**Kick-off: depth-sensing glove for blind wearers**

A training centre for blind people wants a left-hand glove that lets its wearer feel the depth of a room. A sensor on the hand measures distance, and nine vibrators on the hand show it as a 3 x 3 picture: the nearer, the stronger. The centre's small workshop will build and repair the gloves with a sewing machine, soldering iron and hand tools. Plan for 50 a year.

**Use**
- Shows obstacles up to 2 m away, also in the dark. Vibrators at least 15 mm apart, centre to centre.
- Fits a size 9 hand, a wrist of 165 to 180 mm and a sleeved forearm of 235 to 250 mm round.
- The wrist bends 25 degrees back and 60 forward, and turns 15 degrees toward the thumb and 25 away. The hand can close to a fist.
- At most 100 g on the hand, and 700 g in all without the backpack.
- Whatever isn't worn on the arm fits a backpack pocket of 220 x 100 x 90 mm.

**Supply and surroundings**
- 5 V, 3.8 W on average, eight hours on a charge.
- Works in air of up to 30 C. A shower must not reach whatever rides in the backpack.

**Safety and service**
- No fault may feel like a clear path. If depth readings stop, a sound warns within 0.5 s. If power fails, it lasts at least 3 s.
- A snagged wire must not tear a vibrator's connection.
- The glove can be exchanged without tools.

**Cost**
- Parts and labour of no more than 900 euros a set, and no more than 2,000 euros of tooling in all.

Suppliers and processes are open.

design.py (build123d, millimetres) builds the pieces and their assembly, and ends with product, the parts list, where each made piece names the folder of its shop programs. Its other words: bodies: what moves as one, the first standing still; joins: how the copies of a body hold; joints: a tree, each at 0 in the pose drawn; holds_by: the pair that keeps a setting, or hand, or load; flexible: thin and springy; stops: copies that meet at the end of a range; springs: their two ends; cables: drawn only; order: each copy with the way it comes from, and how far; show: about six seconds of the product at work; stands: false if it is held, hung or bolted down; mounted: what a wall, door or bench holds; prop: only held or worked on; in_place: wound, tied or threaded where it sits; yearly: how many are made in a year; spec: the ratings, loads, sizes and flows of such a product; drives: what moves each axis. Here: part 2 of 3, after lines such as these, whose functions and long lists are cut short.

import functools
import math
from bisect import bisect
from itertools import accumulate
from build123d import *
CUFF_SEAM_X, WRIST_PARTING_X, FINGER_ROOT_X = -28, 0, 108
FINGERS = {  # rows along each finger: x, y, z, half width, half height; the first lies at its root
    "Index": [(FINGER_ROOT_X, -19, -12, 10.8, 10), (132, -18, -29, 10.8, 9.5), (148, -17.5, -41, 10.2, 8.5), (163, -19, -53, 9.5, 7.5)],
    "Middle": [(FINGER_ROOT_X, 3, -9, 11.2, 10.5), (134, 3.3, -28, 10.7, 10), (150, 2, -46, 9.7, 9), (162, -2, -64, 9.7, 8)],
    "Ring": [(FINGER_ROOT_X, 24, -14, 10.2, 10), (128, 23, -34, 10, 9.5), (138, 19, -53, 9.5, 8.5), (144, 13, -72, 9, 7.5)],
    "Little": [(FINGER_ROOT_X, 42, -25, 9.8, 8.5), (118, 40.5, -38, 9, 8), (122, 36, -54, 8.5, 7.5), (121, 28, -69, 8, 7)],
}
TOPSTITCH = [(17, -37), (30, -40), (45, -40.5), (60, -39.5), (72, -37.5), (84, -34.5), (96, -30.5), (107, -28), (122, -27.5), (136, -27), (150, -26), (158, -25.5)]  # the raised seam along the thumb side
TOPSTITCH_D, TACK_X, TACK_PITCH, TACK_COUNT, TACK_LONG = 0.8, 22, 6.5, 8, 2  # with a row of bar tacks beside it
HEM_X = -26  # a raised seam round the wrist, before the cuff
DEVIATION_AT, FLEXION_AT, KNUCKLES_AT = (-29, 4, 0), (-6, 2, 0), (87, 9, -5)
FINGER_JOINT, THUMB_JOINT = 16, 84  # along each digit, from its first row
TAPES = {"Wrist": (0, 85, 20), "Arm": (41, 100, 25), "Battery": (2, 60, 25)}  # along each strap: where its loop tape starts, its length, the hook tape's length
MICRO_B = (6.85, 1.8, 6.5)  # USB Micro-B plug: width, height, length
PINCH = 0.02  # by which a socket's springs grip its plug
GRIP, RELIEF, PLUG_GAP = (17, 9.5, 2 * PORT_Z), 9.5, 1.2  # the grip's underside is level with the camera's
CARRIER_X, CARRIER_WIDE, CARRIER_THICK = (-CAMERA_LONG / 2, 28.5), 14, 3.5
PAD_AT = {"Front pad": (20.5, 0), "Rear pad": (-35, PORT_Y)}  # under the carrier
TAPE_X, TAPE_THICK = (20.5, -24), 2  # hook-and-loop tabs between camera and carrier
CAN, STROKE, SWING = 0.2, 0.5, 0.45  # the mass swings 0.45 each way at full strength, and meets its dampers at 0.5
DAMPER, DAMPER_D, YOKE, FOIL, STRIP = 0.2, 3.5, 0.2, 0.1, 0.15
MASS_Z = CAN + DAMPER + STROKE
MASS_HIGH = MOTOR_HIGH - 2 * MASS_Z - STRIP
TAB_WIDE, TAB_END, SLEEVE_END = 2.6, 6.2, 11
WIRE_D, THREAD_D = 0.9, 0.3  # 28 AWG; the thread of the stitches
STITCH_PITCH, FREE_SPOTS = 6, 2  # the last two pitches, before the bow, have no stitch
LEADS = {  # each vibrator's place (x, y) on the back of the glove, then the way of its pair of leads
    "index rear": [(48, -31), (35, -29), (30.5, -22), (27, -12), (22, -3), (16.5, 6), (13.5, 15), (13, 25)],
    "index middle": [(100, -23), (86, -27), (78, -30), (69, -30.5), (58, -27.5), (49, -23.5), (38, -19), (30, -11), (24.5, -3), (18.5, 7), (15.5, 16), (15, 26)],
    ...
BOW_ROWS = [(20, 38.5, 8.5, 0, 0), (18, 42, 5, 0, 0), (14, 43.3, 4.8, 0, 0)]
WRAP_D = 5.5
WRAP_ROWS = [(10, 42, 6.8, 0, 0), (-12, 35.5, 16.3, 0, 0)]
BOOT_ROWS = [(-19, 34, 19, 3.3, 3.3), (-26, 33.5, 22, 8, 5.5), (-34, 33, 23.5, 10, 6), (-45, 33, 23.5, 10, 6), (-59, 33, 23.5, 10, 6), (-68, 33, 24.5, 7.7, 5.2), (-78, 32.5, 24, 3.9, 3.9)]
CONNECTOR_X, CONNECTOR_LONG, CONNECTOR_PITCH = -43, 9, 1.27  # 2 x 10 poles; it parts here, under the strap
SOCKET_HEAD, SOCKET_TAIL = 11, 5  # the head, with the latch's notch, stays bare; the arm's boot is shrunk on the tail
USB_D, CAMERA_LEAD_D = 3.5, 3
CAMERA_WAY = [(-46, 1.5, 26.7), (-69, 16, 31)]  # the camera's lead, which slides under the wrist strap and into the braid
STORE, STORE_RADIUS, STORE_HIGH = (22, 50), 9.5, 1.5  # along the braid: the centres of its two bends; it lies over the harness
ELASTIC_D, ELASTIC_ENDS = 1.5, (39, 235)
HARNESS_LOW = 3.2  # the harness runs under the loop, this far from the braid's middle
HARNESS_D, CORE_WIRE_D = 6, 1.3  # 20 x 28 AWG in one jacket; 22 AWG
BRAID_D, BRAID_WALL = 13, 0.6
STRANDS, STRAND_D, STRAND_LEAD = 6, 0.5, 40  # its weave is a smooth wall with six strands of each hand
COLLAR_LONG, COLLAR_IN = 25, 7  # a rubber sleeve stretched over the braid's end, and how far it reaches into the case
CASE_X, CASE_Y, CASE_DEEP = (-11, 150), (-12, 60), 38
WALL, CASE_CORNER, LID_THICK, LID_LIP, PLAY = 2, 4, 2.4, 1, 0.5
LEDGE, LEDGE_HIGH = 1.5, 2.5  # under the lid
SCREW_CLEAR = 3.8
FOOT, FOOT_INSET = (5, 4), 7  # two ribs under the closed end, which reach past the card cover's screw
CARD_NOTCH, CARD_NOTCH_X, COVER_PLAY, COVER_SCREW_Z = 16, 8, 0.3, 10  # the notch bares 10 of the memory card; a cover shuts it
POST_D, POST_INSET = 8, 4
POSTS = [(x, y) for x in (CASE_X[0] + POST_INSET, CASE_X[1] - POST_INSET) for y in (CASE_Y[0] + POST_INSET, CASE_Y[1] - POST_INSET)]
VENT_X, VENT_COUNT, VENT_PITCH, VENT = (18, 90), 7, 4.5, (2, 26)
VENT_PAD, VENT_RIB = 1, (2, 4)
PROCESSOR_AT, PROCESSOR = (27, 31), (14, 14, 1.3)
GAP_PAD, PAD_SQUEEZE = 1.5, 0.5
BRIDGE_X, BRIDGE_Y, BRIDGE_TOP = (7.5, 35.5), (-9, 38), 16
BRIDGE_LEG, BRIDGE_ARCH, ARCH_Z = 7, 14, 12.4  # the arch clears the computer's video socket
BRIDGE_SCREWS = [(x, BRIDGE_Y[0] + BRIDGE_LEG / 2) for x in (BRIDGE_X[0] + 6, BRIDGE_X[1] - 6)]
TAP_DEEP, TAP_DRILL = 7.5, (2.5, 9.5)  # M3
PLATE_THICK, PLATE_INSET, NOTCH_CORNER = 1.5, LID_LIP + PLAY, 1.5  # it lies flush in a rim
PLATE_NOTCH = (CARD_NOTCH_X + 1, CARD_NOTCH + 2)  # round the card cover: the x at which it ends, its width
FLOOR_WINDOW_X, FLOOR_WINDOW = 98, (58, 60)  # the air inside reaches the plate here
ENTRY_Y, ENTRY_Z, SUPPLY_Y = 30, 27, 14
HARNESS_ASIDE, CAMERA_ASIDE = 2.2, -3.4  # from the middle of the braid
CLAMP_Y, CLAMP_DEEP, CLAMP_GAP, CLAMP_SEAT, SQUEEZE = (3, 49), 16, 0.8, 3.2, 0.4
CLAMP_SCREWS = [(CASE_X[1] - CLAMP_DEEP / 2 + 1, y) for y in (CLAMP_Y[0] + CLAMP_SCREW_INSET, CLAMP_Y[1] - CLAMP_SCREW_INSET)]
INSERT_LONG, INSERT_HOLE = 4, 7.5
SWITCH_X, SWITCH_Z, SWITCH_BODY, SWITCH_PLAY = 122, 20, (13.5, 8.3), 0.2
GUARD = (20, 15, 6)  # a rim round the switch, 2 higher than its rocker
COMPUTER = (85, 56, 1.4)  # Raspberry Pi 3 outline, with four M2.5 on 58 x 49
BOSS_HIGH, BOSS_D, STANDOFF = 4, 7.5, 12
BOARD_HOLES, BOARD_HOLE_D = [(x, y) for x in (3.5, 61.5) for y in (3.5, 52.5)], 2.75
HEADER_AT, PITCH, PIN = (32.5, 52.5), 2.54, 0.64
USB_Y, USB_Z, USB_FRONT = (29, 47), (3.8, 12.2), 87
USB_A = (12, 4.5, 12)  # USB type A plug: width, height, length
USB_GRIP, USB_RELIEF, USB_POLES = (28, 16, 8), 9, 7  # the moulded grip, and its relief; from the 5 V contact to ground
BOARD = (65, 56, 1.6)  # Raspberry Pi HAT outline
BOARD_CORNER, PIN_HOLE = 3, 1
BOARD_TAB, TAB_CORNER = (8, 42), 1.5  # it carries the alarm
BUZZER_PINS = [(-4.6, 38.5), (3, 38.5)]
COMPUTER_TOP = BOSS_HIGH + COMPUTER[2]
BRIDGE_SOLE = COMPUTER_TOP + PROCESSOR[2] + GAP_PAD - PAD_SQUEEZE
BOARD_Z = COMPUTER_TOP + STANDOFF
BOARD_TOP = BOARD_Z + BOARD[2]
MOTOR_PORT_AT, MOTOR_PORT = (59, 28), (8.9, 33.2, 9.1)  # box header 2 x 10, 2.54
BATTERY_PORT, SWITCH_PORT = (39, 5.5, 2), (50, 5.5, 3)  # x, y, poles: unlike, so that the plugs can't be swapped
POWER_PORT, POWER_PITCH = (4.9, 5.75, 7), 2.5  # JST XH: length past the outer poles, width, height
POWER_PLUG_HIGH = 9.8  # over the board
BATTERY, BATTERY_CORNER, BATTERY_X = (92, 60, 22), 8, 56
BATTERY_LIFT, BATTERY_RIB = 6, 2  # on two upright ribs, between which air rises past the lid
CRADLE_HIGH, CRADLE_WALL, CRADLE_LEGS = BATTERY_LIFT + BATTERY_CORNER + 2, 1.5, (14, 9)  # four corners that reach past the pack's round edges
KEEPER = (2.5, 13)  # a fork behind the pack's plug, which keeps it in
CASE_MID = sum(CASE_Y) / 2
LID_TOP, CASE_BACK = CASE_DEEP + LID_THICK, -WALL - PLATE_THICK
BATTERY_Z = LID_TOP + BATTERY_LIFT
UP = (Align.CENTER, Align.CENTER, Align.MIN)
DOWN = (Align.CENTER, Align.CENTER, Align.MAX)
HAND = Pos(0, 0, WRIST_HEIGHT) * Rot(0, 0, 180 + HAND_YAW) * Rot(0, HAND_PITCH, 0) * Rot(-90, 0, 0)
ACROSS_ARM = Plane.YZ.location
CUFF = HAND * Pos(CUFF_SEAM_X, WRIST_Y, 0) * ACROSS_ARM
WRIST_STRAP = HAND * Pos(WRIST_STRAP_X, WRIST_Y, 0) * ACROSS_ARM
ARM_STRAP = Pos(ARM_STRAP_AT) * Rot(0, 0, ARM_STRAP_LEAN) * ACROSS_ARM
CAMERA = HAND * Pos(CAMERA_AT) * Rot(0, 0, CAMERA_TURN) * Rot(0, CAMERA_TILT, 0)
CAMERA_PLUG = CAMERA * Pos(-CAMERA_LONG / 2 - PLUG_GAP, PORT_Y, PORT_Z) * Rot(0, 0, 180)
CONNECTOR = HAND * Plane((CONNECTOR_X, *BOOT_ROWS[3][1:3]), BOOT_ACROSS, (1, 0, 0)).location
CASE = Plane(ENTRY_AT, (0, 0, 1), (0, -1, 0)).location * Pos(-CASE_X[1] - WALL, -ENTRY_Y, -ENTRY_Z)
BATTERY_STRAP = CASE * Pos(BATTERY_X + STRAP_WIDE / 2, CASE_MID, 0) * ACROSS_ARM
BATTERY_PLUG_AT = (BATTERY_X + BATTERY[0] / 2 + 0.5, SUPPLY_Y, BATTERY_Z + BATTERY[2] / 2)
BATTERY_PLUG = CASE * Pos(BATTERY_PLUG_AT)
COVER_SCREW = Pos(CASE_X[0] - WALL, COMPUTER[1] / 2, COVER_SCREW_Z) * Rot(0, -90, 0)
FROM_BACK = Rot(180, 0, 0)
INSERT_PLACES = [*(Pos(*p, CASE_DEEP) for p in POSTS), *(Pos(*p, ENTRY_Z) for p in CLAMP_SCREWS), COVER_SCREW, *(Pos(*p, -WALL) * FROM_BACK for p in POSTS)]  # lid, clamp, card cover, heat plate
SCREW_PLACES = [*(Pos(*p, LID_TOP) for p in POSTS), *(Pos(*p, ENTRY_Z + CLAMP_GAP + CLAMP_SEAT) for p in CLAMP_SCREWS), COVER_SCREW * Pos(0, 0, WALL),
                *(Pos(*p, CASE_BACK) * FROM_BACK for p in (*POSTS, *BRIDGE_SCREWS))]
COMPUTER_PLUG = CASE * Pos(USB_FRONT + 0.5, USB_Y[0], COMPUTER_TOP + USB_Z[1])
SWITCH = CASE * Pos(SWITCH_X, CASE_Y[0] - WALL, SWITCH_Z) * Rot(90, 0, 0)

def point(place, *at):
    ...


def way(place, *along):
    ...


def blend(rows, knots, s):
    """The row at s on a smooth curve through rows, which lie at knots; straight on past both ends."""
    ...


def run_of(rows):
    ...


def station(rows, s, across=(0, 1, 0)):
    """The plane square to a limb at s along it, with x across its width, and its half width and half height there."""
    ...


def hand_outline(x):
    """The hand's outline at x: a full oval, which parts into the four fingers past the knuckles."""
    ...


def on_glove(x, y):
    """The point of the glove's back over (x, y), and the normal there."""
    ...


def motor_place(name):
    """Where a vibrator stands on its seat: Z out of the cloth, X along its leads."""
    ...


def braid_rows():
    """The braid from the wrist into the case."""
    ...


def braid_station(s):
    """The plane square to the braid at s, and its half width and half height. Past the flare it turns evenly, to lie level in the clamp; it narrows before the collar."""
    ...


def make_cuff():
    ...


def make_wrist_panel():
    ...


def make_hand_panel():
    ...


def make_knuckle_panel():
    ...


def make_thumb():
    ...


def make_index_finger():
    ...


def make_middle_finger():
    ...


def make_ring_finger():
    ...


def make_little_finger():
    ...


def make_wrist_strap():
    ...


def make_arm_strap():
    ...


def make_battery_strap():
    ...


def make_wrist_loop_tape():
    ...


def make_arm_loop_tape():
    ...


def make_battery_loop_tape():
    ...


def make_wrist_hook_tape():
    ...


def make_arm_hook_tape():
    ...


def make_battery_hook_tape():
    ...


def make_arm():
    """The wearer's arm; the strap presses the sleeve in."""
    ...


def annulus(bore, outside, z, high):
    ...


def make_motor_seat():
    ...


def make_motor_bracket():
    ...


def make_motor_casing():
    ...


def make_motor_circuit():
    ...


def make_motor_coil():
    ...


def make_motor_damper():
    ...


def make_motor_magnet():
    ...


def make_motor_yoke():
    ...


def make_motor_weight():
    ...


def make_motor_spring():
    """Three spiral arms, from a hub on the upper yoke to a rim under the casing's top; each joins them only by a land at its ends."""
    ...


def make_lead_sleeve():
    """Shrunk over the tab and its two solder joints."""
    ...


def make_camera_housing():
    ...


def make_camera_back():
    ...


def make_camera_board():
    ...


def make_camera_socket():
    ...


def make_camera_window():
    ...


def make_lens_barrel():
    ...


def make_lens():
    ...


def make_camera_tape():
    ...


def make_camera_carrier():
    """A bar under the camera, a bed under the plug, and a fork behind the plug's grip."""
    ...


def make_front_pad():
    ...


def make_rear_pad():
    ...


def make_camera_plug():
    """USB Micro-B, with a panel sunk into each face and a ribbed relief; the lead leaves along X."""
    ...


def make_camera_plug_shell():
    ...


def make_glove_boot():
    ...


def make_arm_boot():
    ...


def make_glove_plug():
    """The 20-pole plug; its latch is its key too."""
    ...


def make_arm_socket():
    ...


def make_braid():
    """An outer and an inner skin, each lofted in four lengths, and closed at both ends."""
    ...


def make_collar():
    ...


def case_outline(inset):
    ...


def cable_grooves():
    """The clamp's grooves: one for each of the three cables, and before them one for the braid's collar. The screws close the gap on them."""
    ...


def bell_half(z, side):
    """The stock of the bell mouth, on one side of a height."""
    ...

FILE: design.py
def make_case():
    clamp_at, clamp_wide = (CASE_X[1] - CLAMP_DEEP, sum(CLAMP_Y) / 2), CLAMP_Y[1] - CLAMP_Y[0]
    beside = (Align.MIN, Align.CENTER, Align.MIN)
    with BuildPart() as case:
        extrude(Pos(0, 0, CASE_BACK) * case_outline(0), amount=LID_TOP - CASE_BACK)
        chamfer(case.edges().group_by(Axis.Z)[0], 0.4)
        with BuildSketch(Plane.XY.offset(CASE_BACK + 0.5)):
            with Locations((CASE_X[0] - WALL, CASE_MID)), GridLocations(0, CASE_Y[1] - CASE_Y[0] - 2 * FOOT_INSET, 1, 2):
                RectangleRounded(2 * FOOT[0], FOOT[1], 1.5)  # feet
        extrude(amount=LID_TOP - CASE_BACK - 0.5)
        extrude(Pos(0, 0, CASE_BACK) * case_outline(LID_LIP), amount=PLATE_THICK, mode=Mode.SUBTRACT)  # recess for the heat plate
        extrude(case_outline(WALL), amount=CASE_DEEP - LEDGE_HIGH, mode=Mode.SUBTRACT)
        extrude(case_outline(WALL + LEDGE), amount=LID_TOP, mode=Mode.SUBTRACT)
        extrude(Pos(0, 0, CASE_DEEP) * case_outline(LID_LIP), amount=LID_THICK, mode=Mode.SUBTRACT)  # rebate for the lid
        chamfer(case.faces().sort_by(Axis.Z)[-1].inner_wires()[0].edges(), 0.3)
        with Locations(*POSTS):
            Cylinder(POST_D / 2 + 0.5, CASE_DEEP, align=UP)
        with Locations(*BOARD_HOLES):
            Cylinder(BOSS_D / 2, BOSS_HIGH, align=UP)
        with Locations(clamp_at):
            Box(CLAMP_DEEP + 1, clamp_wide, ENTRY_Z, align=beside)  # saddle
        with Locations((*clamp_at, ENTRY_Z)):
            Box(CLAMP_DEEP + WALL, clamp_wide, LID_TOP, align=beside, mode=Mode.SUBTRACT)
        add(bell_half(ENTRY_Z, Keep.BOTTOM))
        add(cable_grooves(), mode=Mode.SUBTRACT)
        with Locations(COVER_SCREW):
            Cylinder(POST_D / 2 + 0.5, INSERT_HOLE + 1, align=DOWN)
        with Locations(*INSERT_PLACES):
            Cylinder(4 / 2, INSERT_HOLE, align=DOWN, mode=Mode.SUBTRACT)  # for M3 inserts
        with BuildSketch():
            with Locations((FLOOR_WINDOW_X, CASE_MID)):
                RectangleRounded(*FLOOR_WINDOW, CASE_CORNER)
            with Locations((sum(BRIDGE_X) / 2, BRIDGE_Y[0] + BRIDGE_LEG / 2)):
                Rectangle(BRIDGE_X[1] - BRIDGE_X[0] + 2 * PLAY, BRIDGE_LEG + 2 * PLAY)  # the heat bridge's leg stands in this
        extrude(amount=-WALL, mode=Mode.SUBTRACT)
        with Locations(*[(*p, BOSS_HIGH) for p in BOARD_HOLES]):
            Hole(3.5 / 2, BOSS_HIGH + 1.2)  # for M2.5 inserts
        field, thick = VENT_COUNT * VENT_PITCH + VENT[0], LEDGE + WALL + VENT_PAD
        for y, side in ((CASE_Y[0] + LEDGE, -1), (CASE_Y[1] - LEDGE, 1)):
            with Locations(*[(x, y + side * thick / 2) for x in VENT_X]):
                Box(field, thick, CASE_DEEP, align=UP)
                with Locations((0, side * (thick + VENT_RIB[1]) / 2)), GridLocations(field - VENT_RIB[0], 0, 2, 1):
                    Box(*VENT_RIB, CASE_DEEP, align=UP)
            with BuildSketch(Plane.XY.offset((CASE_DEEP - VENT[1]) / 2)):
                with Locations(*[(x, y + side * thick / 2) for x in VENT_X]), GridLocations(VENT_PITCH, 0, VENT_COUNT, 1):
                    lean = [((thick / 4 + edge * VENT[0] / 2) - thick / 2 * (k == 0), edge * k * thick / 2) for edge in (1, -1) for k in (-1, 0, 1)]
                    Polygon(*lean, align=None)
            extrude(amount=VENT[1], mode=Mode.SUBTRACT)
        with BuildSketch(Plane.XZ.offset(WALL - CASE_Y[0])):
            with Locations((SWITCH_X, SWITCH_Z)):
                RectangleRounded(GUARD[0] + 2 * WALL, GUARD[1] + 2 * WALL, 2 * WALL)
                RectangleRounded(*GUARD[:2], WALL, mode=Mode.SUBTRACT)
        extrude(amount=GUARD[2])
        with Locations((SWITCH_X, CASE_Y[0] - WALL / 2, SWITCH_Z)):
            Box(SWITCH_BODY[0] + 2 * SWITCH_PLAY, WALL, SWITCH_BODY[1] + 2 * SWITCH_PLAY, mode=Mode.SUBTRACT)
        with Locations((CARD_NOTCH_X, COMPUTER[1] / 2, BOSS_HIGH + 1)):
            Box(CARD_NOTCH_X + WALL - CASE_X[0], CARD_NOTCH, BOSS_HIGH + 1 - CASE_BACK, align=(Align.MAX, Align.CENTER, Align.MAX), mode=Mode.SUBTRACT)  # a fingertip draws the memory card out here
    return case.part


def make_card_cover():
    """Fills the notch in floor and wall; its tongue slides over the floor, and one screw holds it."""
    wall, end = CASE_X[0] - WALL, CARD_NOTCH_X - COVER_PLAY
    with BuildPart() as cover:
        with BuildSketch(Plane.XZ.offset(-COMPUTER[1] / 2)):
            Polygon((wall, -WALL), (end, -WALL), (end, COVER_PLAY), (end + 2, COVER_PLAY), (end + 3, COVER_PLAY + 0.4), (end + 3, 1.5), (end - 3, 1.5), (end - 4.5, 0),
                    (CASE_X[0], 0), (CASE_X[0], BOSS_HIGH + 1 - COVER_PLAY), (wall, BOSS_HIGH + 1 - COVER_PLAY), align=None)
        extrude(amount=CARD_NOTCH / 2 - COVER_PLAY, both=True)
        with BuildSketch(Plane.YZ.offset(wall)):
            with Locations((COMPUTER[1] / 2, -WALL)):
                RectangleRounded(CARD_NOTCH + 2 * WALL, WALL + COVER_SCREW_Z + 5, WALL, align=(Align.CENTER, Align.MIN))
            with Locations((COMPUTER[1] / 2, COVER_SCREW_Z)):
                Circle(3.4 / 2, mode=Mode.SUBTRACT)
        extrude(amount=-WALL)
    return cover.part


def make_lid():
    long, wide = BATTERY[0] + 2 * PLAY, BATTERY[1] + 2 * PLAY
    with BuildPart() as lid:
        extrude(case_outline(LID_LIP + PLAY), amount=LID_THICK)
        chamfer(lid.edges().group_by(Axis.Z)[0], 0.4)
        with BuildSketch(Plane.XY.offset(LID_THICK)):  # cradle for the battery
            with Locations((BATTERY_X, CASE_MID)):
                RectangleRounded(long + 2 * CRADLE_WALL, wide + 2 * CRADLE_WALL, CRADLE_WALL + PLAY)
                Rectangle(long, wide, mode=Mode.SUBTRACT)
        extrude(amount=CRADLE_HIGH)
        chamfer(lid.faces().sort_by(Axis.Z)[-1].inner_wires()[0].edges(), 0.6)
        with Locations((BATTERY_X, CASE_MID, LID_THICK)):
            Box(long - 2 * CRADLE_LEGS[0], 2 * wide, CRADLE_HIGH, align=UP, mode=Mode.SUBTRACT)
            Box(2 * long, wide - 2 * CRADLE_LEGS[1], CRADLE_HIGH, align=UP, mode=Mode.SUBTRACT)
            with GridLocations(0, BATTERY[1] - 2 * BATTERY_CORNER - 2 * BATTERY_RIB, 1, 2):
                Box(long, BATTERY_RIB, BATTERY_LIFT, align=UP)
        port = BATTERY_PLUG_AT[2] - CASE_DEEP
        with BuildSketch(Plane.YZ.offset(BATTERY_PLUG_AT[0] + USB_GRIP[0] - USB_RELIEF + PLAY)):
            with Locations((SUPPLY_Y, LID_THICK)):
                Rectangle(KEEPER[1], port - LID_THICK + USB_GRIP[2] / 2, align=(Align.CENTER, Align.MIN))
            with Locations((SUPPLY_Y, port + USB_GRIP[2] / 2)):
                SlotCenterToCenter(USB_GRIP[2], USB_D + 3, rotation=90, mode=Mode.SUBTRACT)
        extrude(amount=KEEPER[0])
        with Locations(*POSTS):
            Hole(SCREW_CLEAR / 2)
    return lid.part


def make_cable_clamp():
    with BuildPart() as clamp:
        with Locations((CASE_X[1] - CLAMP_DEEP, sum(CLAMP_Y) / 2, ENTRY_Z + CLAMP_GAP)):
            Box(CLAMP_DEEP + WALL, CLAMP_Y[1] - CLAMP_Y[0] - 2 * PLAY, CASE_DEEP - ENTRY_Z - CLAMP_GAP - PLAY, align=(Align.MIN, Align.CENTER, Align.MIN))
        chamfer(clamp.edges().filter_by(Axis.X), 0.4)
        add(bell_half(ENTRY_Z + CLAMP_GAP, Keep.TOP))
        add(cable_grooves(), mode=Mode.SUBTRACT)
        with Locations(*[(*p, CASE_DEEP) for p in CLAMP_SCREWS]):
            CounterBoreHole(3.4 / 2, 6.2 / 2, CASE_DEEP - ENTRY_Z - CLAMP_GAP - CLAMP_SEAT)
    return clamp.part


def header_pins():
    return [(HEADER_AT[0] + (k // 2 - 9.5) * PITCH, HEADER_AT[1] + (k % 2 - 0.5) * PITCH) for k in range(40)]


def motor_pins():
    return [(MOTOR_PORT_AT[0] + (k % 2 - 0.5) * PITCH, MOTOR_PORT_AT[1] + (4.5 - k // 2) * PITCH) for k in range(20)]


def power_pins(x, y, poles):
    return [(x + (k - (poles - 1) / 2) * POWER_PITCH, y) for k in range(poles)]


def make_driver_board():
    with BuildPart() as board:
        with BuildSketch() as outline:
            RectangleRounded(*BOARD[:2], BOARD_CORNER, align=Align.MIN)
            with Locations((0, BOARD[1] / 2)):
                Rectangle(2 * BOARD_TAB[0], BOARD_TAB[1])
            fillet([v for v in outline.vertices() if v.X < 0.1 and abs(v.Y - BOARD[1] / 2) < BOARD_TAB[1] / 2 + 0.1], TAB_CORNER)
            with Locations(*BOARD_HOLES):
                Circle(BOARD_HOLE_D / 2, mode=Mode.SUBTRACT)
            with Locations(*header_pins(), *motor_pins(), *power_pins(*BATTERY_PORT), *power_pins(*SWITCH_PORT), *BUZZER_PINS):
                Circle(PIN_HOLE / 2, mode=Mode.SUBTRACT)
        extrude(amount=BOARD[2])
    return board.part


def make_header_socket():
    """Hangs under the driver board, on the computer's 40 pins."""
    with BuildPart() as socket:
        with Locations(HEADER_AT):
            Box(20 * PITCH, 5, 8.5, align=DOWN)
        with Locations(*header_pins()):
            Box(0.6, 0.6, 3, align=UP)
        with Locations(*[(*p, -8.5) for p in header_pins()]):
            Box(PIN, PIN, 6.5, align=UP, mode=Mode.SUBTRACT)
    return socket.part


def make_motor_socket():
    long, wide, high = MOTOR_PORT
    with BuildPart() as socket:
        with Locations(MOTOR_PORT_AT):
            Box(long, wide, high, align=UP)
        with Locations((*MOTOR_PORT_AT, 2.5)):
            Box(long - 2.4, wide - 2.4, high, align=UP, mode=Mode.SUBTRACT)
            Box(long, 4.5, high, align=(Align.MAX, Align.CENTER, Align.MIN), mode=Mode.SUBTRACT)  # keyway
        with Locations(*motor_pins()):
            Box(PIN, PIN, 3, align=DOWN)
    return socket.part


def make_motor_plug():
    long, wide, high = MOTOR_PORT
    with BuildPart() as plug:
        with Locations((*MOTOR_PORT_AT, 2.5)):
            Box(long - 2.4 + PINCH, wide - 2.5, high - 2.5, align=UP)
            Box(long / 2, 4.3, high - 2.5, align=(Align.MAX, Align.CENTER, Align.MIN))  # key
        with Locations((*MOTOR_PORT_AT, high)):
            Box(long, wide - 2.5, HARNESS_D + 2, align=UP)  # hood
        chamfer(plug.faces().sort_by(Axis.Z)[-1].edges(), 1)
    return plug.part


def xh_socket(poles):
    long, (_, wide, high) = POWER_PORT[0] + (poles - 1) * POWER_PITCH, POWER_PORT
    with BuildPart() as socket:
        with Locations((0, -0.5)):
            Box(long, wide, high, align=UP)
        with Locations((0, -0.5, 2)):
            Box(long - 1.6, wide - 1.6, high, align=UP, mode=Mode.SUBTRACT)
            Box(1.5, wide, high, align=(Align.CENTER, Align.MIN, Align.MIN), mode=Mode.SUBTRACT)  # keyway
        with Locations(*power_pins(0, 0, poles)):
            Box(PIN, PIN, 3.4, align=DOWN)
    return socket.part


def xh_plug(poles):
    long, wide = POWER_PORT[0] + (poles - 1) * POWER_PITCH, POWER_PORT[1]
    with BuildPart() as plug:
        with Locations((0, -0.5, 2)):
            Box(long - 1.65, wide - 1.6 + PINCH, POWER_PLUG_HIGH - 2, align=UP)
            Box(1.4, wide / 2, 5, align=(Align.CENTER, Align.MIN, Align.MIN))  # key
    return plug.part


def make_power_socket():
    return xh_socket(BATTERY_PORT[2])


def make_power_plug():
    return xh_plug(BATTERY_PORT[2])


def make_rocker_socket():
    return xh_socket(SWITCH_PORT[2])


def make_rocker_plug():
    return xh_plug(SWITCH_PORT[2])


def make_computer():
    with BuildPart() as computer:
        with BuildSketch():
            RectangleRounded(*COMPUTER[:2], BOARD_CORNER, align=Align.MIN)
            with Locations(*BOARD_HOLES):
                Circle(BOARD_HOLE_D / 2, mode=Mode.SUBTRACT)
        extrude(amount=COMPUTER[2])
        for at, size in ((PROCESSOR_AT, PROCESSOR), ((57, 35), (9, 9, 1)), ((32, 5), (15, 12, 6.5)), ((53.5, 6), (7, 12, 6)), (HEADER_AT, (20 * PITCH, 5, 2.5))):  # processor, USB hub, video and audio sockets, header
            with Locations((*at, COMPUTER[2])):
                Box(*size, align=UP)
        with Locations(*[(*p, COMPUTER[2]) for p in header_pins()]):
            Box(PIN, PIN, 8.5, align=UP)
        with Locations((5.5, COMPUTER[1] / 2)):
            Box(15, 11, 1.4, align=DOWN)  # memory card
    return computer.part


def make_gap_pad():
    with BuildPart() as gap_pad:
        Box(*PROCESSOR[:2], GAP_PAD, align=UP)
    return gap_pad.part


def make_heat_bridge():
    """Its sole presses the pad onto the processor; its leg stands beside the computer, on the heat plate."""
    (start, end), leg = BRIDGE_Y, BRIDGE_Y[0] + BRIDGE_LEG
    with BuildPart() as bridge:
        with BuildSketch(Plane.YZ.offset(BRIDGE_X[0])):
            Polygon((start, -WALL), (leg, -WALL), (leg, ARCH_Z), (leg + BRIDGE_ARCH, ARCH_Z), (leg + BRIDGE_ARCH, BRIDGE_SOLE), (end, BRIDGE_SOLE), (end, BRIDGE_TOP), (start, BRIDGE_TOP), align=None)
        extrude(amount=BRIDGE_X[1] - BRIDGE_X[0])
        with Locations(*[Pos(*p, -WALL) * FROM_BACK for p in BRIDGE_SCREWS]):
            Hole(3 / 2, TAP_DEEP)  # M3
            Hole(TAP_DRILL[0] / 2, TAP_DRILL[1])
    return bridge.part


def plate_corners():
    """The heat plate's outline, clockwise from the notch: x, y and the radius of each corner."""
    (x0, x1), (y0, y1) = ((low - WALL + PLATE_INSET, high + WALL - PLATE_INSET) for low, high in (CASE_X, CASE_Y))
    (end, wide), radius = PLATE_NOTCH, CASE_CORNER + WALL - PLATE_INSET
    near, far = (COMPUTER[1] - wide) / 2, (COMPUTER[1] + wide) / 2
    return [(end, far, NOTCH_CORNER), (x0, far, NOTCH_CORNER), (x0, y1, radius), (x1, y1, radius), (x1, y0, radius), (x0, y0, radius), (x0, near, NOTCH_CORNER), (end, near, NOTCH_CORNER)]


def make_heat_plate():
    with BuildPart() as plate:
        with BuildSketch(Plane.XY.offset(CASE_BACK)) as outline:
            Polygon(*[corner[:2] for corner in plate_corners()[::-1]], align=None)
            for x, y, radius in plate_corners():
                fillet(outline.vertices().sort_by_distance((x, y, 0))[0], radius)
            with Locations(*POSTS, *BRIDGE_SCREWS):
                Circle(SCREW_CLEAR / 2, mode=Mode.SUBTRACT)
        extrude(amount=PLATE_THICK)
    return plate.part


def make_computer_ports():
    """The network socket, and two stacks of two USB type A sockets."""
    front = (Align.MAX, Align.CENTER, Align.MIN)
    with BuildPart() as ports:
        with Locations((USB_FRONT, 10.25)):
            Box(21, 16, 13.5, align=front)
        with Locations((USB_FRONT, 10.25, 2.5)):
            Box(14, 11.8, 8.5, align=front, mode=Mode.SUBTRACT)
        with Locations(*[(USB_FRONT, y) for y in USB_Y]):
            Box(17, 13.2, 15.6, align=front)
        with Locations((USB_FRONT - 5, sum(USB_Y) / 2 - 9)):
            Box(8, 36, 0.4, align=front)  # a strip that joins the three sockets
        with Locations(*[(USB_FRONT, y, z) for y in USB_Y for z in USB_Z]):
            Box(USB_A[2] - 0.5, USB_A[0] + 0.05, USB_A[1] - PINCH, align=(Align.MAX, Align.CENTER, Align.CENTER), mode=Mode.SUBTRACT)
    return ports.part


def make_usb_plug():
    """USB type A; the lead leaves along X."""
    long, wide, high = USB_GRIP
    with BuildPart() as plug:
        Box(USB_A[2], *USB_A[:2], align=(Align.MAX, Align.CENTER, Align.CENTER))
        with BuildSketch(Plane.YZ):
            RectangleRounded(wide, high, 2.4)
        extrude(amount=long - USB_RELIEF)
        with Locations(Plane.YZ.offset(long - USB_RELIEF)):
            Cone(USB_D / 2 + 1.2, USB_D / 2 + 0.4, USB_RELIEF, align=UP)
    return plug.part


def make_battery():
    with BuildPart() as battery:
        Box(*BATTERY, align=UP)
        fillet(battery.edges().filter_by(Axis.X), BATTERY_CORNER)
        chamfer([edge for face in battery.faces().filter_by(Axis.X) for edge in face.edges()], 0.8)
        with Locations((BATTERY[0] / 2, SUPPLY_Y - CASE_MID, BATTERY[2] / 2)):
            Box(2 * (USB_A[2] - 0.5), USB_A[0] + 0.05, USB_A[1] - PINCH, mode=Mode.SUBTRACT)
        with Locations((BATTERY[0] / 2, CASE_MID - SUPPLY_Y, BATTERY[2] / 2)):
            Box(2 * MICRO_B[2], *MICRO_B[:2], mode=Mode.SUBTRACT)  # charging socket
    return battery.part


def make_switch():
    with BuildPart() as switch:
        Box(15, 10.5, 1.5, align=UP)
        fillet(switch.edges().filter_by(Axis.Z), 1)
        Box(*SWITCH_BODY, 10.5, align=DOWN)
        with BuildSketch(Plane.XZ):  # snap wedges
            Polygon((SWITCH_BODY[0] / 2 - 0.1, -WALL), (SWITCH_BODY[0] / 2 + 0.6, -WALL - 0.1), (SWITCH_BODY[0] / 2 - 0.1, -7), align=None)
            mirror(about=Plane.YZ)
        extrude(amount=1.9, both=True)
        with Locations((0, 0, 1.5)):
            Box(11.2, 6.8, 5.5, align=DOWN, mode=Mode.SUBTRACT)
        with Locations(Location((0, 0, 0.75), (90, 0, 0))):
            Cylinder(0.65, 7.7, mode=Mode.SUBTRACT)
        with Locations((0, 0, -10.5), (5, 0, -10.5)):
            Box(0.8, 2.8, 6, align=DOWN)  # tabs
    return switch.part


def make_rocker():
    with BuildPart() as rocker:
        with BuildSketch(Plane.XZ):
            Circle(5.4)
            Polygon((0, 1.1), (5.4, 2.1), (5.4, -2), (-5.4, -2), (-5.4, 2.1), align=None, mode=Mode.INTERSECT)
        extrude(amount=3.25, both=True)
        Cylinder(0.6, 7.6, rotation=(90, 0, 0))
    return rocker.part


def make_standoff():
    with BuildPart() as standoff:
        with BuildSketch():
            RegularPolygon(5 / 2, 6, major_radius=False)
        extrude(amount=STANDOFF)
        Cylinder(2.5 / 2, 6, align=DOWN)
        with Locations((0, 0, STANDOFF)):
            Hole(2.5 / 2, 5)
    return standoff.part


def screw(d, long, head_d, head_high, socket):
    with BuildPart() as part:
        Cylinder(head_d / 2, head_high, align=UP)
        fillet(part.edges().sort_by(Axis.Z)[-1], 0.7 * head_high)
        Cylinder(d / 2, long, align=DOWN)
        with BuildSketch(Plane.XY.offset(head_high)):
            RegularPolygon(socket / 2, 6, major_radius=False)
        extrude(amount=-0.6 * head_high, mode=Mode.SUBTRACT)
    return part.part


def make_case_screw():
    return screw(3, 8, 5.7, 1.65, 2)


def make_board_screw():
    return screw(2.5, 6, 4.7, 1.5, 1.5)


def make_case_insert():
    return annulus(3, 4, -INSERT_LONG, INSERT_LONG)


def make_board_insert():
    return annulus(2.5, 3.5, -INSERT_LONG, INSERT_LONG)


MOTORS = [motor_place(name) for name in LEADS]
ON_BOARD = CASE * Pos(0, 0, BOARD_TOP)

if __name__ == "__main__":
    seat, bracket, casing, circuit, coil, damper = make_motor_seat(), make_motor_bracket(), make_motor_casing(), make_motor_circuit(), make_motor_coil(), make_motor_damper()
    magnet, yoke, weight, spring, sleeve = make_motor_magnet(), make_motor_yoke(), make_motor_weight(), make_motor_spring(), make_lead_sleeve()
    camera_tape, usb_plug, standoff = make_camera_tape(), make_usb_plug(), make_standoff()
    case_screw, board_screw, case_insert, board_insert = make_case_screw(), make_board_screw(), make_case_insert(), make_board_insert()
    assembly = Compound(children=[
        CUFF * make_cuff(),  # Cuff-1
        HAND * make_wrist_panel(),  # Wrist panel-1
        HAND * make_hand_panel(),  # Hand panel-1
        HAND * make_knuckle_panel(),  # Knuckle panel-1
        HAND * make_thumb(),  # Thumb-1
        HAND * make_index_finger(),  # Index finger-1
        HAND * make_middle_finger(),  # Middle finger-1
        HAND * make_ring_finger(),  # Ring finger-1
        HAND * make_little_finger(),  # Little finger-1
        *[place * seat for place in MOTORS],  # Motor seat
        *[place * bracket for place in MOTORS],  # Motor bracket
        *[place * casing for place in MOTORS],  # Motor casing
        *[place * circuit for place in MOTORS],  # Motor circuit
        *[place * coil for place in MOTORS],  # Motor coil
        *[place * Pos(0, 0, z) * damper for place in MOTORS for z in (CAN, MASS_Z + MASS_HIGH + STRIP)],  # Motor damper
        *[place * spring for place in MOTORS],  # Motor spring
        *[place * magnet for place in MOTORS],  # Motor magnet
        *[place * Pos(0, 0, z) * yoke for place in MOTORS for z in (MASS_Z, MASS_Z + MASS_HIGH - YOKE)],  # Motor yoke
        *[place * weight for place in MOTORS],  # Motor weight
        *[place * sleeve for place in MOTORS],  # Lead sleeve
        CAMERA * Pos(*PAD_AT["Front pad"], -TAPE_THICK - CARRIER_THICK) * make_front_pad(),  # Front pad-1
        CAMERA * Pos(*PAD_AT["Rear pad"], -TAPE_THICK - CARRIER_THICK) * make_rear_pad(),  # Rear pad-1
        CAMERA * make_camera_carrier(),  # Camera carrier-1
        *[CAMERA * Pos(x, 0, 0) * camera_tape for x in TAPE_X],  # Camera tape
        CAMERA * make_camera_housing(),  # Camera housing-1
        CAMERA * make_camera_back(),  # Camera back-1
        CAMERA * make_camera_board(),  # Camera board-1
        CAMERA * make_camera_socket(),  # Camera socket-1
        CAMERA * make_camera_window(),  # Camera window-1
        CAMERA * make_lens_barrel(),  # Lens barrel-1
        CAMERA * make_lens(),  # Lens-1
        CAMERA_PLUG * make_camera_plug(),  # Camera plug-1
        CAMERA_PLUG * make_camera_plug_shell(),  # Camera plug shell-1
        HAND * make_glove_boot(),  # Glove boot-1
        HAND * make_arm_boot(),  # Arm boot-1
        CONNECTOR * make_glove_plug(),  # Glove plug-1
        CONNECTOR * make_arm_socket(),  # Arm socket-1
        Location() * make_braid(),  # Braid-1
        CASE * Pos(CASE_X[1] - COLLAR_IN, ENTRY_Y, ENTRY_Z) * ACROSS_ARM * make_collar(),  # Collar-1
        WRIST_STRAP * make_wrist_strap(),  # Wrist strap-1
        HAND * ARM_STRAP * make_arm_strap(),  # Arm strap-1
        BATTERY_STRAP * make_battery_strap(),  # Battery strap-1
        WRIST_STRAP * make_wrist_loop_tape(),  # Wrist loop tape-1
        WRIST_STRAP * make_wrist_hook_tape(),  # Wrist hook tape-1
        HAND * ARM_STRAP * make_arm_loop_tape(),  # Arm loop tape-1
        HAND * ARM_STRAP * make_arm_hook_tape(),  # Arm hook tape-1
        BATTERY_STRAP * make_battery_loop_tape(),  # Battery loop tape-1
        BATTERY_STRAP * make_battery_hook_tape(),  # Battery hook tape-1
        HAND * make_arm(),  # Arm-1
        CASE * make_case(),  # Case-1
        CASE * Pos(0, 0, CASE_DEEP) * make_lid(),  # Lid-1
        CASE * make_cable_clamp(),  # Cable clamp-1
        CASE * make_card_cover(),  # Card cover-1
        *[CASE * place * case_insert for place in INSERT_PLACES],  # Case insert
        *[CASE * place * case_screw for place in SCREW_PLACES],  # Case screw
        *[CASE * Pos(*p, BOSS_HIGH) * board_insert for p in BOARD_HOLES],  # Board insert
        CASE * Pos(0, 0, BOSS_HIGH) * make_computer(),  # Computer-1

        CASE * Pos(0, 0, COMPUTER_TOP) * make_computer_ports(),  # Computer ports-1
        CASE * Pos(*PROCESSOR_AT, COMPUTER_TOP + PROCESSOR[2]) * make_gap_pad(),  # Gap pad-1
        CASE * make_heat_bridge(),  # Heat bridge-1
        CASE * make_heat_plate(),  # Heat plate-1
        *[CASE * Pos(*p, COMPUTER_TOP) * standoff for p in BOARD_HOLES],  # Standoff
        CASE * Pos(0, 0, BOARD_Z) * make_driver_board(),  # Driver board-1
        CASE * Pos(0, 0, BOARD_Z) * make_header_socket(),  # Header socket-1
        ON_BOARD * make_motor_socket(),  # Motor socket-1
        ON_BOARD * make_motor_plug(),  # Motor plug-1
        ON_BOARD * Pos(BATTERY_PORT[:2]) * make_power_socket(),  # Power socket-1
        ON_BOARD * Pos(BATTERY_PORT[:2]) * make_power_plug(),  # Power plug-1
        ON_BOARD * Pos(SWITCH_PORT[:2]) * make_rocker_socket(),  # Rocker socket-1
        ON_BOARD * Pos(SWITCH_PORT[:2]) * make_rocker_plug(),  # Rocker plug-1
        *[ON_BOARD * Pos(p) * board_screw for p in BOARD_HOLES],  # Board screw
        COMPUTER_PLUG * usb_plug,  # USB plug-1
        BATTERY_PLUG * usb_plug,  # USB plug-2
        SWITCH * make_switch(),  # Switch-1
        SWITCH * Pos(0, 0, 0.75) * Rot(0, 11, 0) * make_rocker(),  # Rocker-1
        CASE * Pos(BATTERY_X, CASE_MID, BATTERY_Z) * make_battery(),  # Battery-1
    ])


def lead_spots(name):
    """Along a pair of leads, a stitch apart: the point of the cloth, its normal, and the direction across the pair."""
    rows = LEADS[name][1:]
    knots = run_of(rows)
    count = round(knots[-1] / STITCH_PITCH)
    spots = [on_glove(*blend(rows, knots, knots[-1] * k / count)) for k in range(count + 1)]
    return [(at, normal, normal.cross(after - before).normalized()) for (before, _), (at, normal), (after, _) in zip(spots, spots[1:], [*spots[2:], spots[-1]])]


def wire_points(name, side):
    """One of a vibrator's two leads: from its solder pad along the cloth, round the bow and through the wrap to the connector in the boot."""
    number, bundle = list(LEADS).index(name), [*BOW_ROWS, *WRAP_ROWS, BOOT_ROWS[0]]
    motor = HAND.inverse() * MOTORS[number]
    points = [point(motor, x, side * WIRE_D * 0.53, 0.55) for x in (TAB_END, SLEEVE_END - 2, SLEEVE_END + 0.5)]
    points += [at + normal * WIRE_D * 0.8 + across * side * WIRE_D * 0.53 for at, normal, across in lead_spots(name)]
    k = 2 * number + (side > 0)
    angle, out = math.radians(20 * k), WIRE_D * (1 if k % 3 == 1 else 2)
    packed = [station(bundle, s, (0, 0.6, 0.8))[0].from_local_coords((out * math.sin(angle), out * math.cos(angle))) for s in run_of(bundle)]
    points += [(points[-1] + packed[0]) / 2 + Vector(0, 0.8, 1.2), *packed]
    pole = HAND.inverse() * CONNECTOR * Pos((number - 4) * CONNECTOR_PITCH, side * CONNECTOR_PITCH / 2, CONNECTOR_LONG)
    return [*points, (points[-1] + point(pole, 0, 0, 3)) / 2 + Vector(0, -0.3, 0.6), point(pole, 0, 0, 3), pole.position]


def stitches(name):
    """The stitches over a pair of leads; the first and the last are bar tacks of three turns."""
    arch, spots = ((-1.4, 0), (-1.1, 1.6), (1.1, 1.6), (1.4, 0)), lead_spots(name)[:-FREE_SPOTS]
    return [[at + (across * aside + normal * high) * WIRE_D + across.cross(normal) * turn * THREAD_D for aside, high in arch]
            for k, (at, normal, across) in enumerate(spots) for turn in ((-1, 0, 1) if k in (0, len(spots) - 1) else (0,))]


def body_under(at, digit):
    """The body that carries the cloth at a point of the hand."""
    if digit and station(FINGERS[digit.title()], FINGER_JOINT)[0].to_local_coords(at).Z > 0 and at.X > FINGER_ROOT_X:
        return digit
    return "knuckles" if at.X > KNUCKLES_AT[0] else "hand" if at.X > FLEXION_AT[0] else "forearm"


def cable(d, finish, points):
    """A cable through (body, point), heading at each toward its neighbours."""
    places = [p for _, p in points]
    heading = lambda k: ((places[min(k + 1, len(places) - 1)] - places[k]).normalized() if k < len(places) - 1 else Vector()) + ((places[k] - places[k - 1]).normalized() if k else Vector())
    return {"d": d, "finish": finish, "through": [[body, list(p), list(heading(k).normalized())] for k, (body, p) in enumerate(points)]}


def trimmed(cord):
    """A cable less its first and last points, which only give its heading."""
    return {**cord, "through": cord["through"][1:-1]}


def along_braid(spots):
    """Points in the braid: along it, aside, toward the arm."""
    return [("forearm", braid_station(s)[0].from_local_coords((u, v))) for s, u, v in spots]


def in_braid(spots):
    """A cable's way through spots in the braid, then at the last one's distance aside to its end and through the clamp."""
    (start, aside, _), end = spots[-1], run_of(braid_rows())[-1]
    return [*along_braid([*spots, *((start + (end - start) * k / 44, aside, 0) for k in range(1, 45))]), *in_case((CASE_X[1] - CLAMP_DEEP, ENTRY_Y + aside, ENTRY_Z))]


def store():
    """The camera lead's spots in the flare: up one side, round the far bend, back, round the near bend over the harness, and on under itself."""
    (near, far), turns = STORE, [k * math.pi / 6 for k in range(7)]
    rolling = [(far + STORE_RADIUS * math.sin(a), -STORE_RADIUS * math.cos(a), -STORE_HIGH) for a in turns]
    fixed = [(near - STORE_RADIUS * math.sin(a), STORE_RADIUS * math.cos(a), v) for a, v in zip(turns, (-2.3, -3.1, -3.7, -3.1, -1.4, 0.7, 2.2))]
    return [(16, -11.5, -1), (ELASTIC_ENDS[0], -STORE_RADIUS, -STORE_HIGH), *rolling, ((near + far) / 2, STORE_RADIUS, -STORE_HIGH), *fixed,
            (36, -7.5, 2.6), (far, -5.5, 2.4), (75, -5, 1.8), (100, -4.7, 0.6), (130, -3.7, -0.4), (165, CAMERA_ASIDE, 0)]


def whipping(s, *held):
    """Three turns of thread in the braid, round cables that lie at (aside, toward the arm, diameter)."""
    turns = []
    for k in range(25):
        cos, sin = math.cos(k * math.pi / 4), math.sin(k * math.pi / 4)
        u, v, d = max(held, key=lambda one: one[0] * cos + one[1] * sin + one[2] / 2)
        turns.append((s + (k / 12 - 1), u + (d + THREAD_D) / 2 * cos, v + (d + THREAD_D) / 2 * sin))
    return cable(THREAD_D, "#77777b fabric", along_braid(turns))


def take_up():
    """The elastic cord, whipped to the lead's sliding leg and to the harness; a third whipping anchors the lead's other leg on the harness."""
    (start, end), on_lead, on_harness = ELASTIC_ENDS, (-8.1, -3.3), (-0.6, -2.5)
    cord = cable(ELASTIC_D, "black rubber", along_braid([(start - 3, *on_lead), (start + 3, *on_lead), (58, -6, -4), (80, -4, -4), (110, -2.2, -3.8), (143, -1.5, -3.5),
                                                         (175, -1.3, -3.3), (205, -1, -3), (end - 3, *on_harness), (end + 3, *on_harness)]))
    return [cord, whipping(start, (-STORE_RADIUS, -STORE_HIGH, CAMERA_LEAD_D), (*on_lead, ELASTIC_D)), whipping(end, (HARNESS_ASIDE, 0, HARNESS_D), (*on_harness, ELASTIC_D)),
            whipping(STORE[1], (-5.5, 2.4, CAMERA_LEAD_D), (0, HARNESS_LOW, HARNESS_D))]


def weave():
    """The braid's strands, from its mouth to the collar; each has a spot past both ends, which gives its heading there."""
    length = run_of(braid_rows())[-1] - COLLAR_LONG
    spots = [braid_station(STRAND_LEAD * k / 6) for k in range(-1, int(6 * length / STRAND_LEAD) + 2)]
    turned = lambda hand, strand, k: hand * math.tau * (k / 6 + strand / STRANDS)
    return [[("forearm", plane.from_local_coords((a * math.cos(turned(hand, strand, k)), b * math.sin(turned(hand, strand, k))))) for k, (plane, a, b) in enumerate(spots)]
            for hand in (-1, 1) for strand in range(STRANDS)]


def in_case(*points):
    return [("forearm", point(CASE, *p)) for p in points]


def cables():
    on_hand = lambda points, digit=None: [(body_under(Vector(p), digit), point(HAND, *p)) for p in points]
    leads = [cable(WIRE_D, "#2a2a2d plastic", on_hand(wire_points(name, side), name.split()[0])) for name in LEADS for side in (-1, 1)]
    wrap = trimmed(cable(WRAP_D, "black plastic", on_hand([row[:3] for row in (BOW_ROWS[-1], *WRAP_ROWS, BOOT_ROWS[0])])))
    camera = cable(CAMERA_LEAD_D, "black plastic", [
        ("hand", point(CAMERA_PLUG, GRIP[0] + RELIEF, 0, 0)), *on_hand(CAMERA_WAY), *in_braid(store()), ("forearm", point(COMPUTER_PLUG, USB_GRIP[0], 0, 0))])
    camera["through"][0][2], camera["through"][-1][2] = list(way(CAMERA_PLUG, 1, 0, 0)), list(way(CASE, -1, 0, 0))
    hood = (MOTOR_PORT_AT[0] + MOTOR_PORT[0] / 2, MOTOR_PORT_AT[1], BOARD_TOP + MOTOR_PORT[2] + HARNESS_D / 2 + 0.5)
    harness = cable(HARNESS_D, "grey plastic", [
        ("forearm", point(CONNECTOR, 0, 0, -SOCKET_HEAD - SOCKET_TAIL)), *on_hand([row[:3] for row in BOOT_ROWS[-2:]]),
        *in_braid([(32, 1.5, HARNESS_LOW), *((s, 0, HARNESS_LOW) for s in (STORE[1], 80)), (110, 0.5, 2.5), (140, 1.5, 1), (165, HARNESS_ASIDE, 0)]), *in_case((110, ENTRY_Y + 1, 29), (80, *hood[1:]), hood)])
    plug_top = BOARD_TOP + POWER_PLUG_HIGH
    port_z = BATTERY_PLUG_AT[2]
    turn = (port_z - ENTRY_Z) / 2
    loop = [(CASE_X[1] + WALL + turn * math.sin(a), ENTRY_Z + turn + turn * math.cos(a)) for a in (k * math.pi / 4 for k in range(5))]
    jacket = lambda aside: [("forearm", point(BATTERY_PLUG, USB_GRIP[0], aside, 0)), *in_case(
        *[(x, SUPPLY_Y + aside, z) for x, z in ((142, port_z), *loop, (144, ENTRY_Z), (136, ENTRY_Z), (128, ENTRY_Z))],
        *[(x, y + aside, z) for x, y, z in ((100, 13, 29), (82, 11.5, 30), (62, 9.8, 29.5), (51, 9.6, 29.5))])]
    supply = cable(USB_D, "black plastic", jacket(0))
    into_plug = lambda x, y, high: [(x + 20, y + 1, plug_top + high), (x + 6, y, plug_top + high), (x + 1.7, y, plug_top + high - 1.8), (x, y, plug_top + 0.8), (x, y, plug_top)]
    cores = [cable(CORE_WIRE_D, colour, [
        *[("forearm", point(BATTERY_PLUG, along, side * aside, 0)) for along, aside in ((-USB_A[2], USB_POLES / 2), (2, USB_POLES / 2), (USB_GRIP[0] - 11, 0.7))],
        *jacket(side * 0.7), *in_case((47, 9.6 + side * 0.7, 31), (x + 5, 8.5, plug_top + 5.5 - side), (x + 1.2, y + 0.8, plug_top + 4.6 - side), (x, y, plug_top + 0.8), (x, y, plug_top))])
        for colour, side, (x, y) in zip(("red plastic", "black plastic"), (-1, 1), power_pins(*BATTERY_PORT))]
    switched = [cable(CORE_WIRE_D, "red plastic", [("forearm", point(SWITCH, tab, 0, -16.5)), *in_case(
        (SWITCH_X + tab - 0.3, 4 + tab * 0.3, SWITCH_Z), (SWITCH_X - 6, 9 + tab * 0.5, SWITCH_Z + 1), (104, 7 + tab * 0.3, 24), (86, 4 + tab * 0.3, 31), *into_plug(x, y - 0.5, 5.6))])
        for tab, (x, y) in zip((0, 5), power_pins(*SWITCH_PORT)[::2])]
    on_cloth = lambda spots, d: [at + normal * d / 2 for at, normal in (on_glove(*p) for p in spots)]
    topstitch = cable(TOPSTITCH_D, "#3a3a3e fabric", on_hand(on_cloth(TOPSTITCH, TOPSTITCH_D), "index"))
    seam = [blend(TOPSTITCH, [x for x, _ in TOPSTITCH], TACK_X + k * TACK_PITCH) for k in range(TACK_COUNT)]
    tacks = [cable(2 * THREAD_D, "#77777b fabric", on_hand(on_cloth([(x, y + 1), (x, y + 1 + TACK_LONG / 2)], THREAD_D))) for x, y in seam]
    thread = [cable(THREAD_D, "#3a3a3e fabric", [(body_under(arch[1], name.split()[0]), point(HAND, *p)) for p in arch]) for name in LEADS for arch in stitches(name)]
    strands = [trimmed(cable(STRAND_D, "#3a3a3e fabric", points)) for points in weave()]
    round_wrist = hand_outline(HEM_X)  # the seam begins and ends at the boot
    hem = cable(TOPSTITCH_D, "#3a3a3e fabric", [("wrist", point(HAND, *p)) for p in (round_wrist[32:] + round_wrist[:23])[::2]])
    _, wide, high = braid_station(0)  # the hot knife leaves a fused bead round the braid's mouth
    bead = trimmed(cable(2 * BRAID_WALL, "#2a2a2d plastic", along_braid([(0, wide * math.cos(a), high * math.sin(a)) for a in (k * math.pi / 8 for k in range(-1, 18))])))
    return [*leads, wrap, camera, *take_up(), harness, supply, *cores, *switched, topstitch, hem, *tacks, *thread, *strands, bead]


def made(name, material, finish):
    return {name: {"folder": name.lower().replace(" ", "_"), "material": material, "finish": finish}}


def unit(bought, *parts):
    return {name: {"bought": bought, "material": material, "finish": finish, "grams": grams} for name, material, finish, grams in parts}


def copies(name, *numbers):
    return [f"{name}-{n}" for n in numbers]


def motor_fixed(n):
    return [*(f"Motor {part}-{n}" for part in ("bracket", "casing", "circuit", "coil", "spring")), f"Motor damper-{2 * n - 1}"]


def motor_mass(n):
    return [f"Motor weight-{n}", f"Motor magnet-{n}", *copies("Motor yoke", 2 * n - 1, 2 * n), f"Motor damper-{2 * n}"]


def motors_on(body):
    return [copy for n, name in NUMBERED if carrier(name) == body for copy in (f"Motor seat-{n}", f"Lead sleeve-{n}", *motor_fixed(n))]


def carrier(name):
    return body_under(on_glove(*LEADS[name][0])[0], name.split()[0])


def cloth_under(name):
    return f"{name.split()[0].title()} finger-1" if name.endswith("front") else "Hand panel-1" if name.endswith("rear") else "Knuckle panel-1"


def cloth_hinge(name, on, moves, at, axis, span):
    return {"name": name, "type": "hinge", "on": on, "moves": moves, "at": list(point(HAND, *at)), "axis": list(way(HAND, *axis)), "range": span, "holds_by": "hand"}


def put(names, place, along, travel):
    return {"put": names, "from": list(way(place, *along)), "travel": travel}


def wound(name):
    return [{"put": names, "in_place": "wound"} for names in ([f"{name} strap-1"], [f"{name} loop tape-1", f"{name} hook tape-1"])]


def pulse(names, seconds):
    return [{"move": {name: side * SWING for name in names}, "seconds": seconds} for side in (1, -1, 0)]


NUMBERED = list(enumerate(LEADS, 1))
DIGITS = [name.lower() for name in FINGERS]
STALLS = [f"{name} finger-1" for name in FINGERS]
CAMERA_PARTS = ["Camera housing-1", "Camera back-1", "Camera board-1", "Camera socket-1", "Camera window-1", "Lens barrel-1", "Lens-1"]
TABS = copies("Camera tape", 1, 2)
VIBRATOR = "coin vibration motor, linear resonant actuator 8 x 3.2, 1.8 V 80 mA 235 Hz"
GLOVE = {"Cuff": 3.2, "Wrist panel": 3.2, "Hand panel": 11.1, "Knuckle panel": 4.8, "Thumb": 1.2, "Index finger": 1.7, "Middle finger": 2, "Ring finger": 1.7, "Little finger": 0.9}  # grams
INSERTS = [*copies("Case insert", *range(1, 7)), *copies("Board insert", 1, 2, 3, 4)]
BACK_INSERTS = copies("Case insert", 8, 9, 10, 11)
SOCKETS, PLUGS = ([f"{name} {half}-1" for name in ("Motor", "Power", "Rocker")] for half in ("socket", "plug"))
CLOTH_BLACK = "#151518 fabric"

product = {
    "name": "Unfolding Space depth-sensing glove",
    "yearly": 50,
    "pieces": {
        **unit("liner glove, nylon-elastane jersey, size 9, left", *((name, "fabric", CLOTH_BLACK, grams) for name, grams in GLOVE.items())),
        **made("Wrist strap", "fabric", "#1c1c1e fabric"),
        **made("Arm strap", "fabric", "#1c1c1e fabric"),
        **made("Battery strap", "fabric", "#1c1c1e fabric"),
        **made("Motor seat", "rubber", "black rubber"),
        **made("Front pad", "foam", "black foam"),
        **made("Rear pad", "foam", "black foam"),
        **made("Case", "PA12", "black plastic"),
        **made("Lid", "PA12", "black plastic"),
        **made("Cable clamp", "PA12", "black plastic"),
        **made("Card cover", "PA12", "black plastic"),
        **made("Camera carrier", "PA12", "black plastic"),
        **made("Heat bridge", "aluminium 6063-T6", "aluminium"),
        **made("Heat plate", "aluminium 1050-H14", "black anodised aluminium"),
        **made("Driver board", "FR4", "green plastic"),
        **unit(VIBRATOR,
               ("Motor bracket", "steel", "nickel", 0.12), ("Motor casing", "steel", "nickel", 0.18), ("Motor circuit", "polyimide", "#c87a1e plastic", 0.01),
               ("Motor coil", "copper", "copper", 0.04), ("Motor damper", "rubber", "black rubber", 0.001),
               ("Motor magnet", "neodymium", "nickel", 0.06), ("Motor yoke", "steel", "steel", 0.015), ("Motor weight", "tungsten alloy", "blackened steel", 0.6)),
        "Motor spring": {"bought": VIBRATOR, "material": "stainless spring steel 301", "finish": "stainless steel", "grams": 0.03, "flexible": True},
        **unit("adhesive-lined heat-shrink tube 3.2, 7 long", ("Lead sleeve", "TPE", "black plastic", 0.03)),
        **unit("time-of-flight depth camera 68 x 17 x 7.25, USB, 5 V 0.3 W",
               ("Camera housing", "aluminium", "#38383b paint", 3.4), ("Camera back", "aluminium", "#38383b paint", 1.8), ("Camera board", "FR4", "green plastic", 2),
               ("Camera socket", "stainless steel 304", "nickel", 0.3), ("Camera window", "glass", "#15151a plastic", 0.15), ("Lens barrel", "PC", "black plastic", 0.25), ("Lens", "glass", "#3f7fb0 plastic", 0.1)),
        **unit("USB Micro-B plug with ribbed relief, on a 3 mm lead, 2 A", ("Camera plug", "pvc", "#2c2c2f plastic", 1.8), ("Camera plug shell", "stainless steel 304", "nickel", 0.25)),
        **unit("USB plug, USB-A, moulded on its cable, 2 A", ("USB plug", "pvc", "black plastic", 5)),
        **unit("adhesive-lined heat-shrink tube 19, 24 long", ("Glove boot", "TPE", "#2e2e31 plastic", 0.8)),
        **unit("adhesive-lined heat-shrink tube 19, 24 long", ("Arm boot", "TPE", "#2e2e31 plastic", 0.8)),
        **unit("chloroprene stretch sleeve for cables, 7.5 x 25", ("Collar", "rubber CR", "black rubber", 0.9)),
        **unit("latching cable plug, 20 poles, 1.27 mm, 1 A", ("Glove plug", "PA6", "black plastic", 1.6)),
        **unit("latching cable socket, 20 poles, 1.27 mm, 1 A", ("Arm socket", "PA6", "black plastic", 2.6)),
        **unit("expandable braided polyester sleeving 13, 1 m", ("Braid", "fabric", "#19191b fabric", 15)),
        **{k: v for name, (_, loop, hook) in TAPES.items() for k, v in unit(
            f"sew-on hook-and-loop tape 25, loop {loop} long, hook {hook} long", (f"{name} loop tape", "fabric", "black fabric", loop / 125), (f"{name} hook tape", "fabric", "black fabric", hook / 125)).items()},
        **unit("self-adhesive hook-and-loop tab 16 x 14", ("Camera tape", "fabric", "black fabric", 0.15)),
        **unit("soft thermal gap pad 14 x 14 x 1.5, 6 W/mK, self-adhesive", ("Gap pad", "silicone", "#8fa0b0 rubber", 0.9)),
        **unit("single-board computer 85 x 56 with memory card, 5 V 3 W", ("Computer", "FR4", "green plastic", 24), ("Computer ports", "steel", "nickel", 19)),
        **unit("stacking socket for a 40-pin computer header, 2.54 mm, 3 A", ("Header socket", "PBT-GF30", "black plastic", 2.7)),
        **unit("box header socket 2x10, 2.54 mm pitch, 1 A", ("Motor socket", "PBT-GF30", "black plastic", 2.2)),
        **unit("keyed cable plug 2x10, 2.54 mm pitch, with hood, 1 A", ("Motor plug", "PBT-GF30", "grey plastic", 3.5)),
        **unit("JST XH socket, 2 poles, 3 A", ("Power socket", "PA6", "white plastic", 0.3)),
        **unit("JST XH plug, 2 poles, 3 A", ("Power plug", "PA6", "white plastic", 0.25)),
        **unit("JST XH socket, 3 poles, 3 A", ("Rocker socket", "PA6", "white plastic", 0.4)),
        **unit("JST XH plug, 3 poles, 3 A", ("Rocker plug", "PA6", "white plastic", 0.35)),
        **unit("snap-in rocker switch 15 x 10.5, 1-pole, 3 A", ("Switch", "pa66", "black plastic", 1.4), ("Rocker", "pa66", "black plastic", 0.5)),
        **unit("USB battery pack 5 V 2.4 A, 10 Ah (37 Wh), with protection circuit and thermistor", ("Battery", "ABS", "#303034 plastic", 185)),
        "Standoff": {"bought": "male-female hexagon standoff M2.5 x 12 + 6, 5 across flats, brass", "material": "brass", "finish": "brass", "grams": 2.24, "threads": [
            {"male": True, "d": 2.5, "pitch": 0.45, "from": [0, 0, -0.7], "to": [0, 0, -6]}, {"male": False, "d": 2.5, "pitch": 0.45, "from": [0, 0, STANDOFF], "to": [0, 0, STANDOFF - 5]}]},
        "Case screw": {"bought": "ISO7380 M3x8"},
        "Board screw": {"bought": "ISO7380 M2.5x6"},
        "Case insert": {"bought": "INSERT M3x4"},
        "Board insert": {"bought": "INSERT M2.5x4"},
        "Arm": {"bought": "foam display arm in a shirt sleeve, standing for the wearer", "prop": True, "material": "foam", "finish": "#68686d fabric", "grams": 150},
    },
    # Case, battery and braid count with the forearm
    "bodies": {
        "forearm": ["Cuff-1"],
        "wrist": ["Wrist panel-1"],
        "hand": ["Hand panel-1", "Front pad-1", "Rear pad-1", "Camera carrier-1", *TABS, *CAMERA_PARTS, "Camera plug-1", "Camera plug shell-1", *motors_on("hand")],
        "knuckles": ["Knuckle panel-1", *motors_on("knuckles")],
        "thumb": ["Thumb-1"],
        **{digit: [stall, *motors_on(digit)] for digit, stall in zip(DIGITS, STALLS)},
        **{f"{name} mass": motor_mass(n) for n, name in NUMBERED},
        "rocker": ["Rocker-1"],
    },
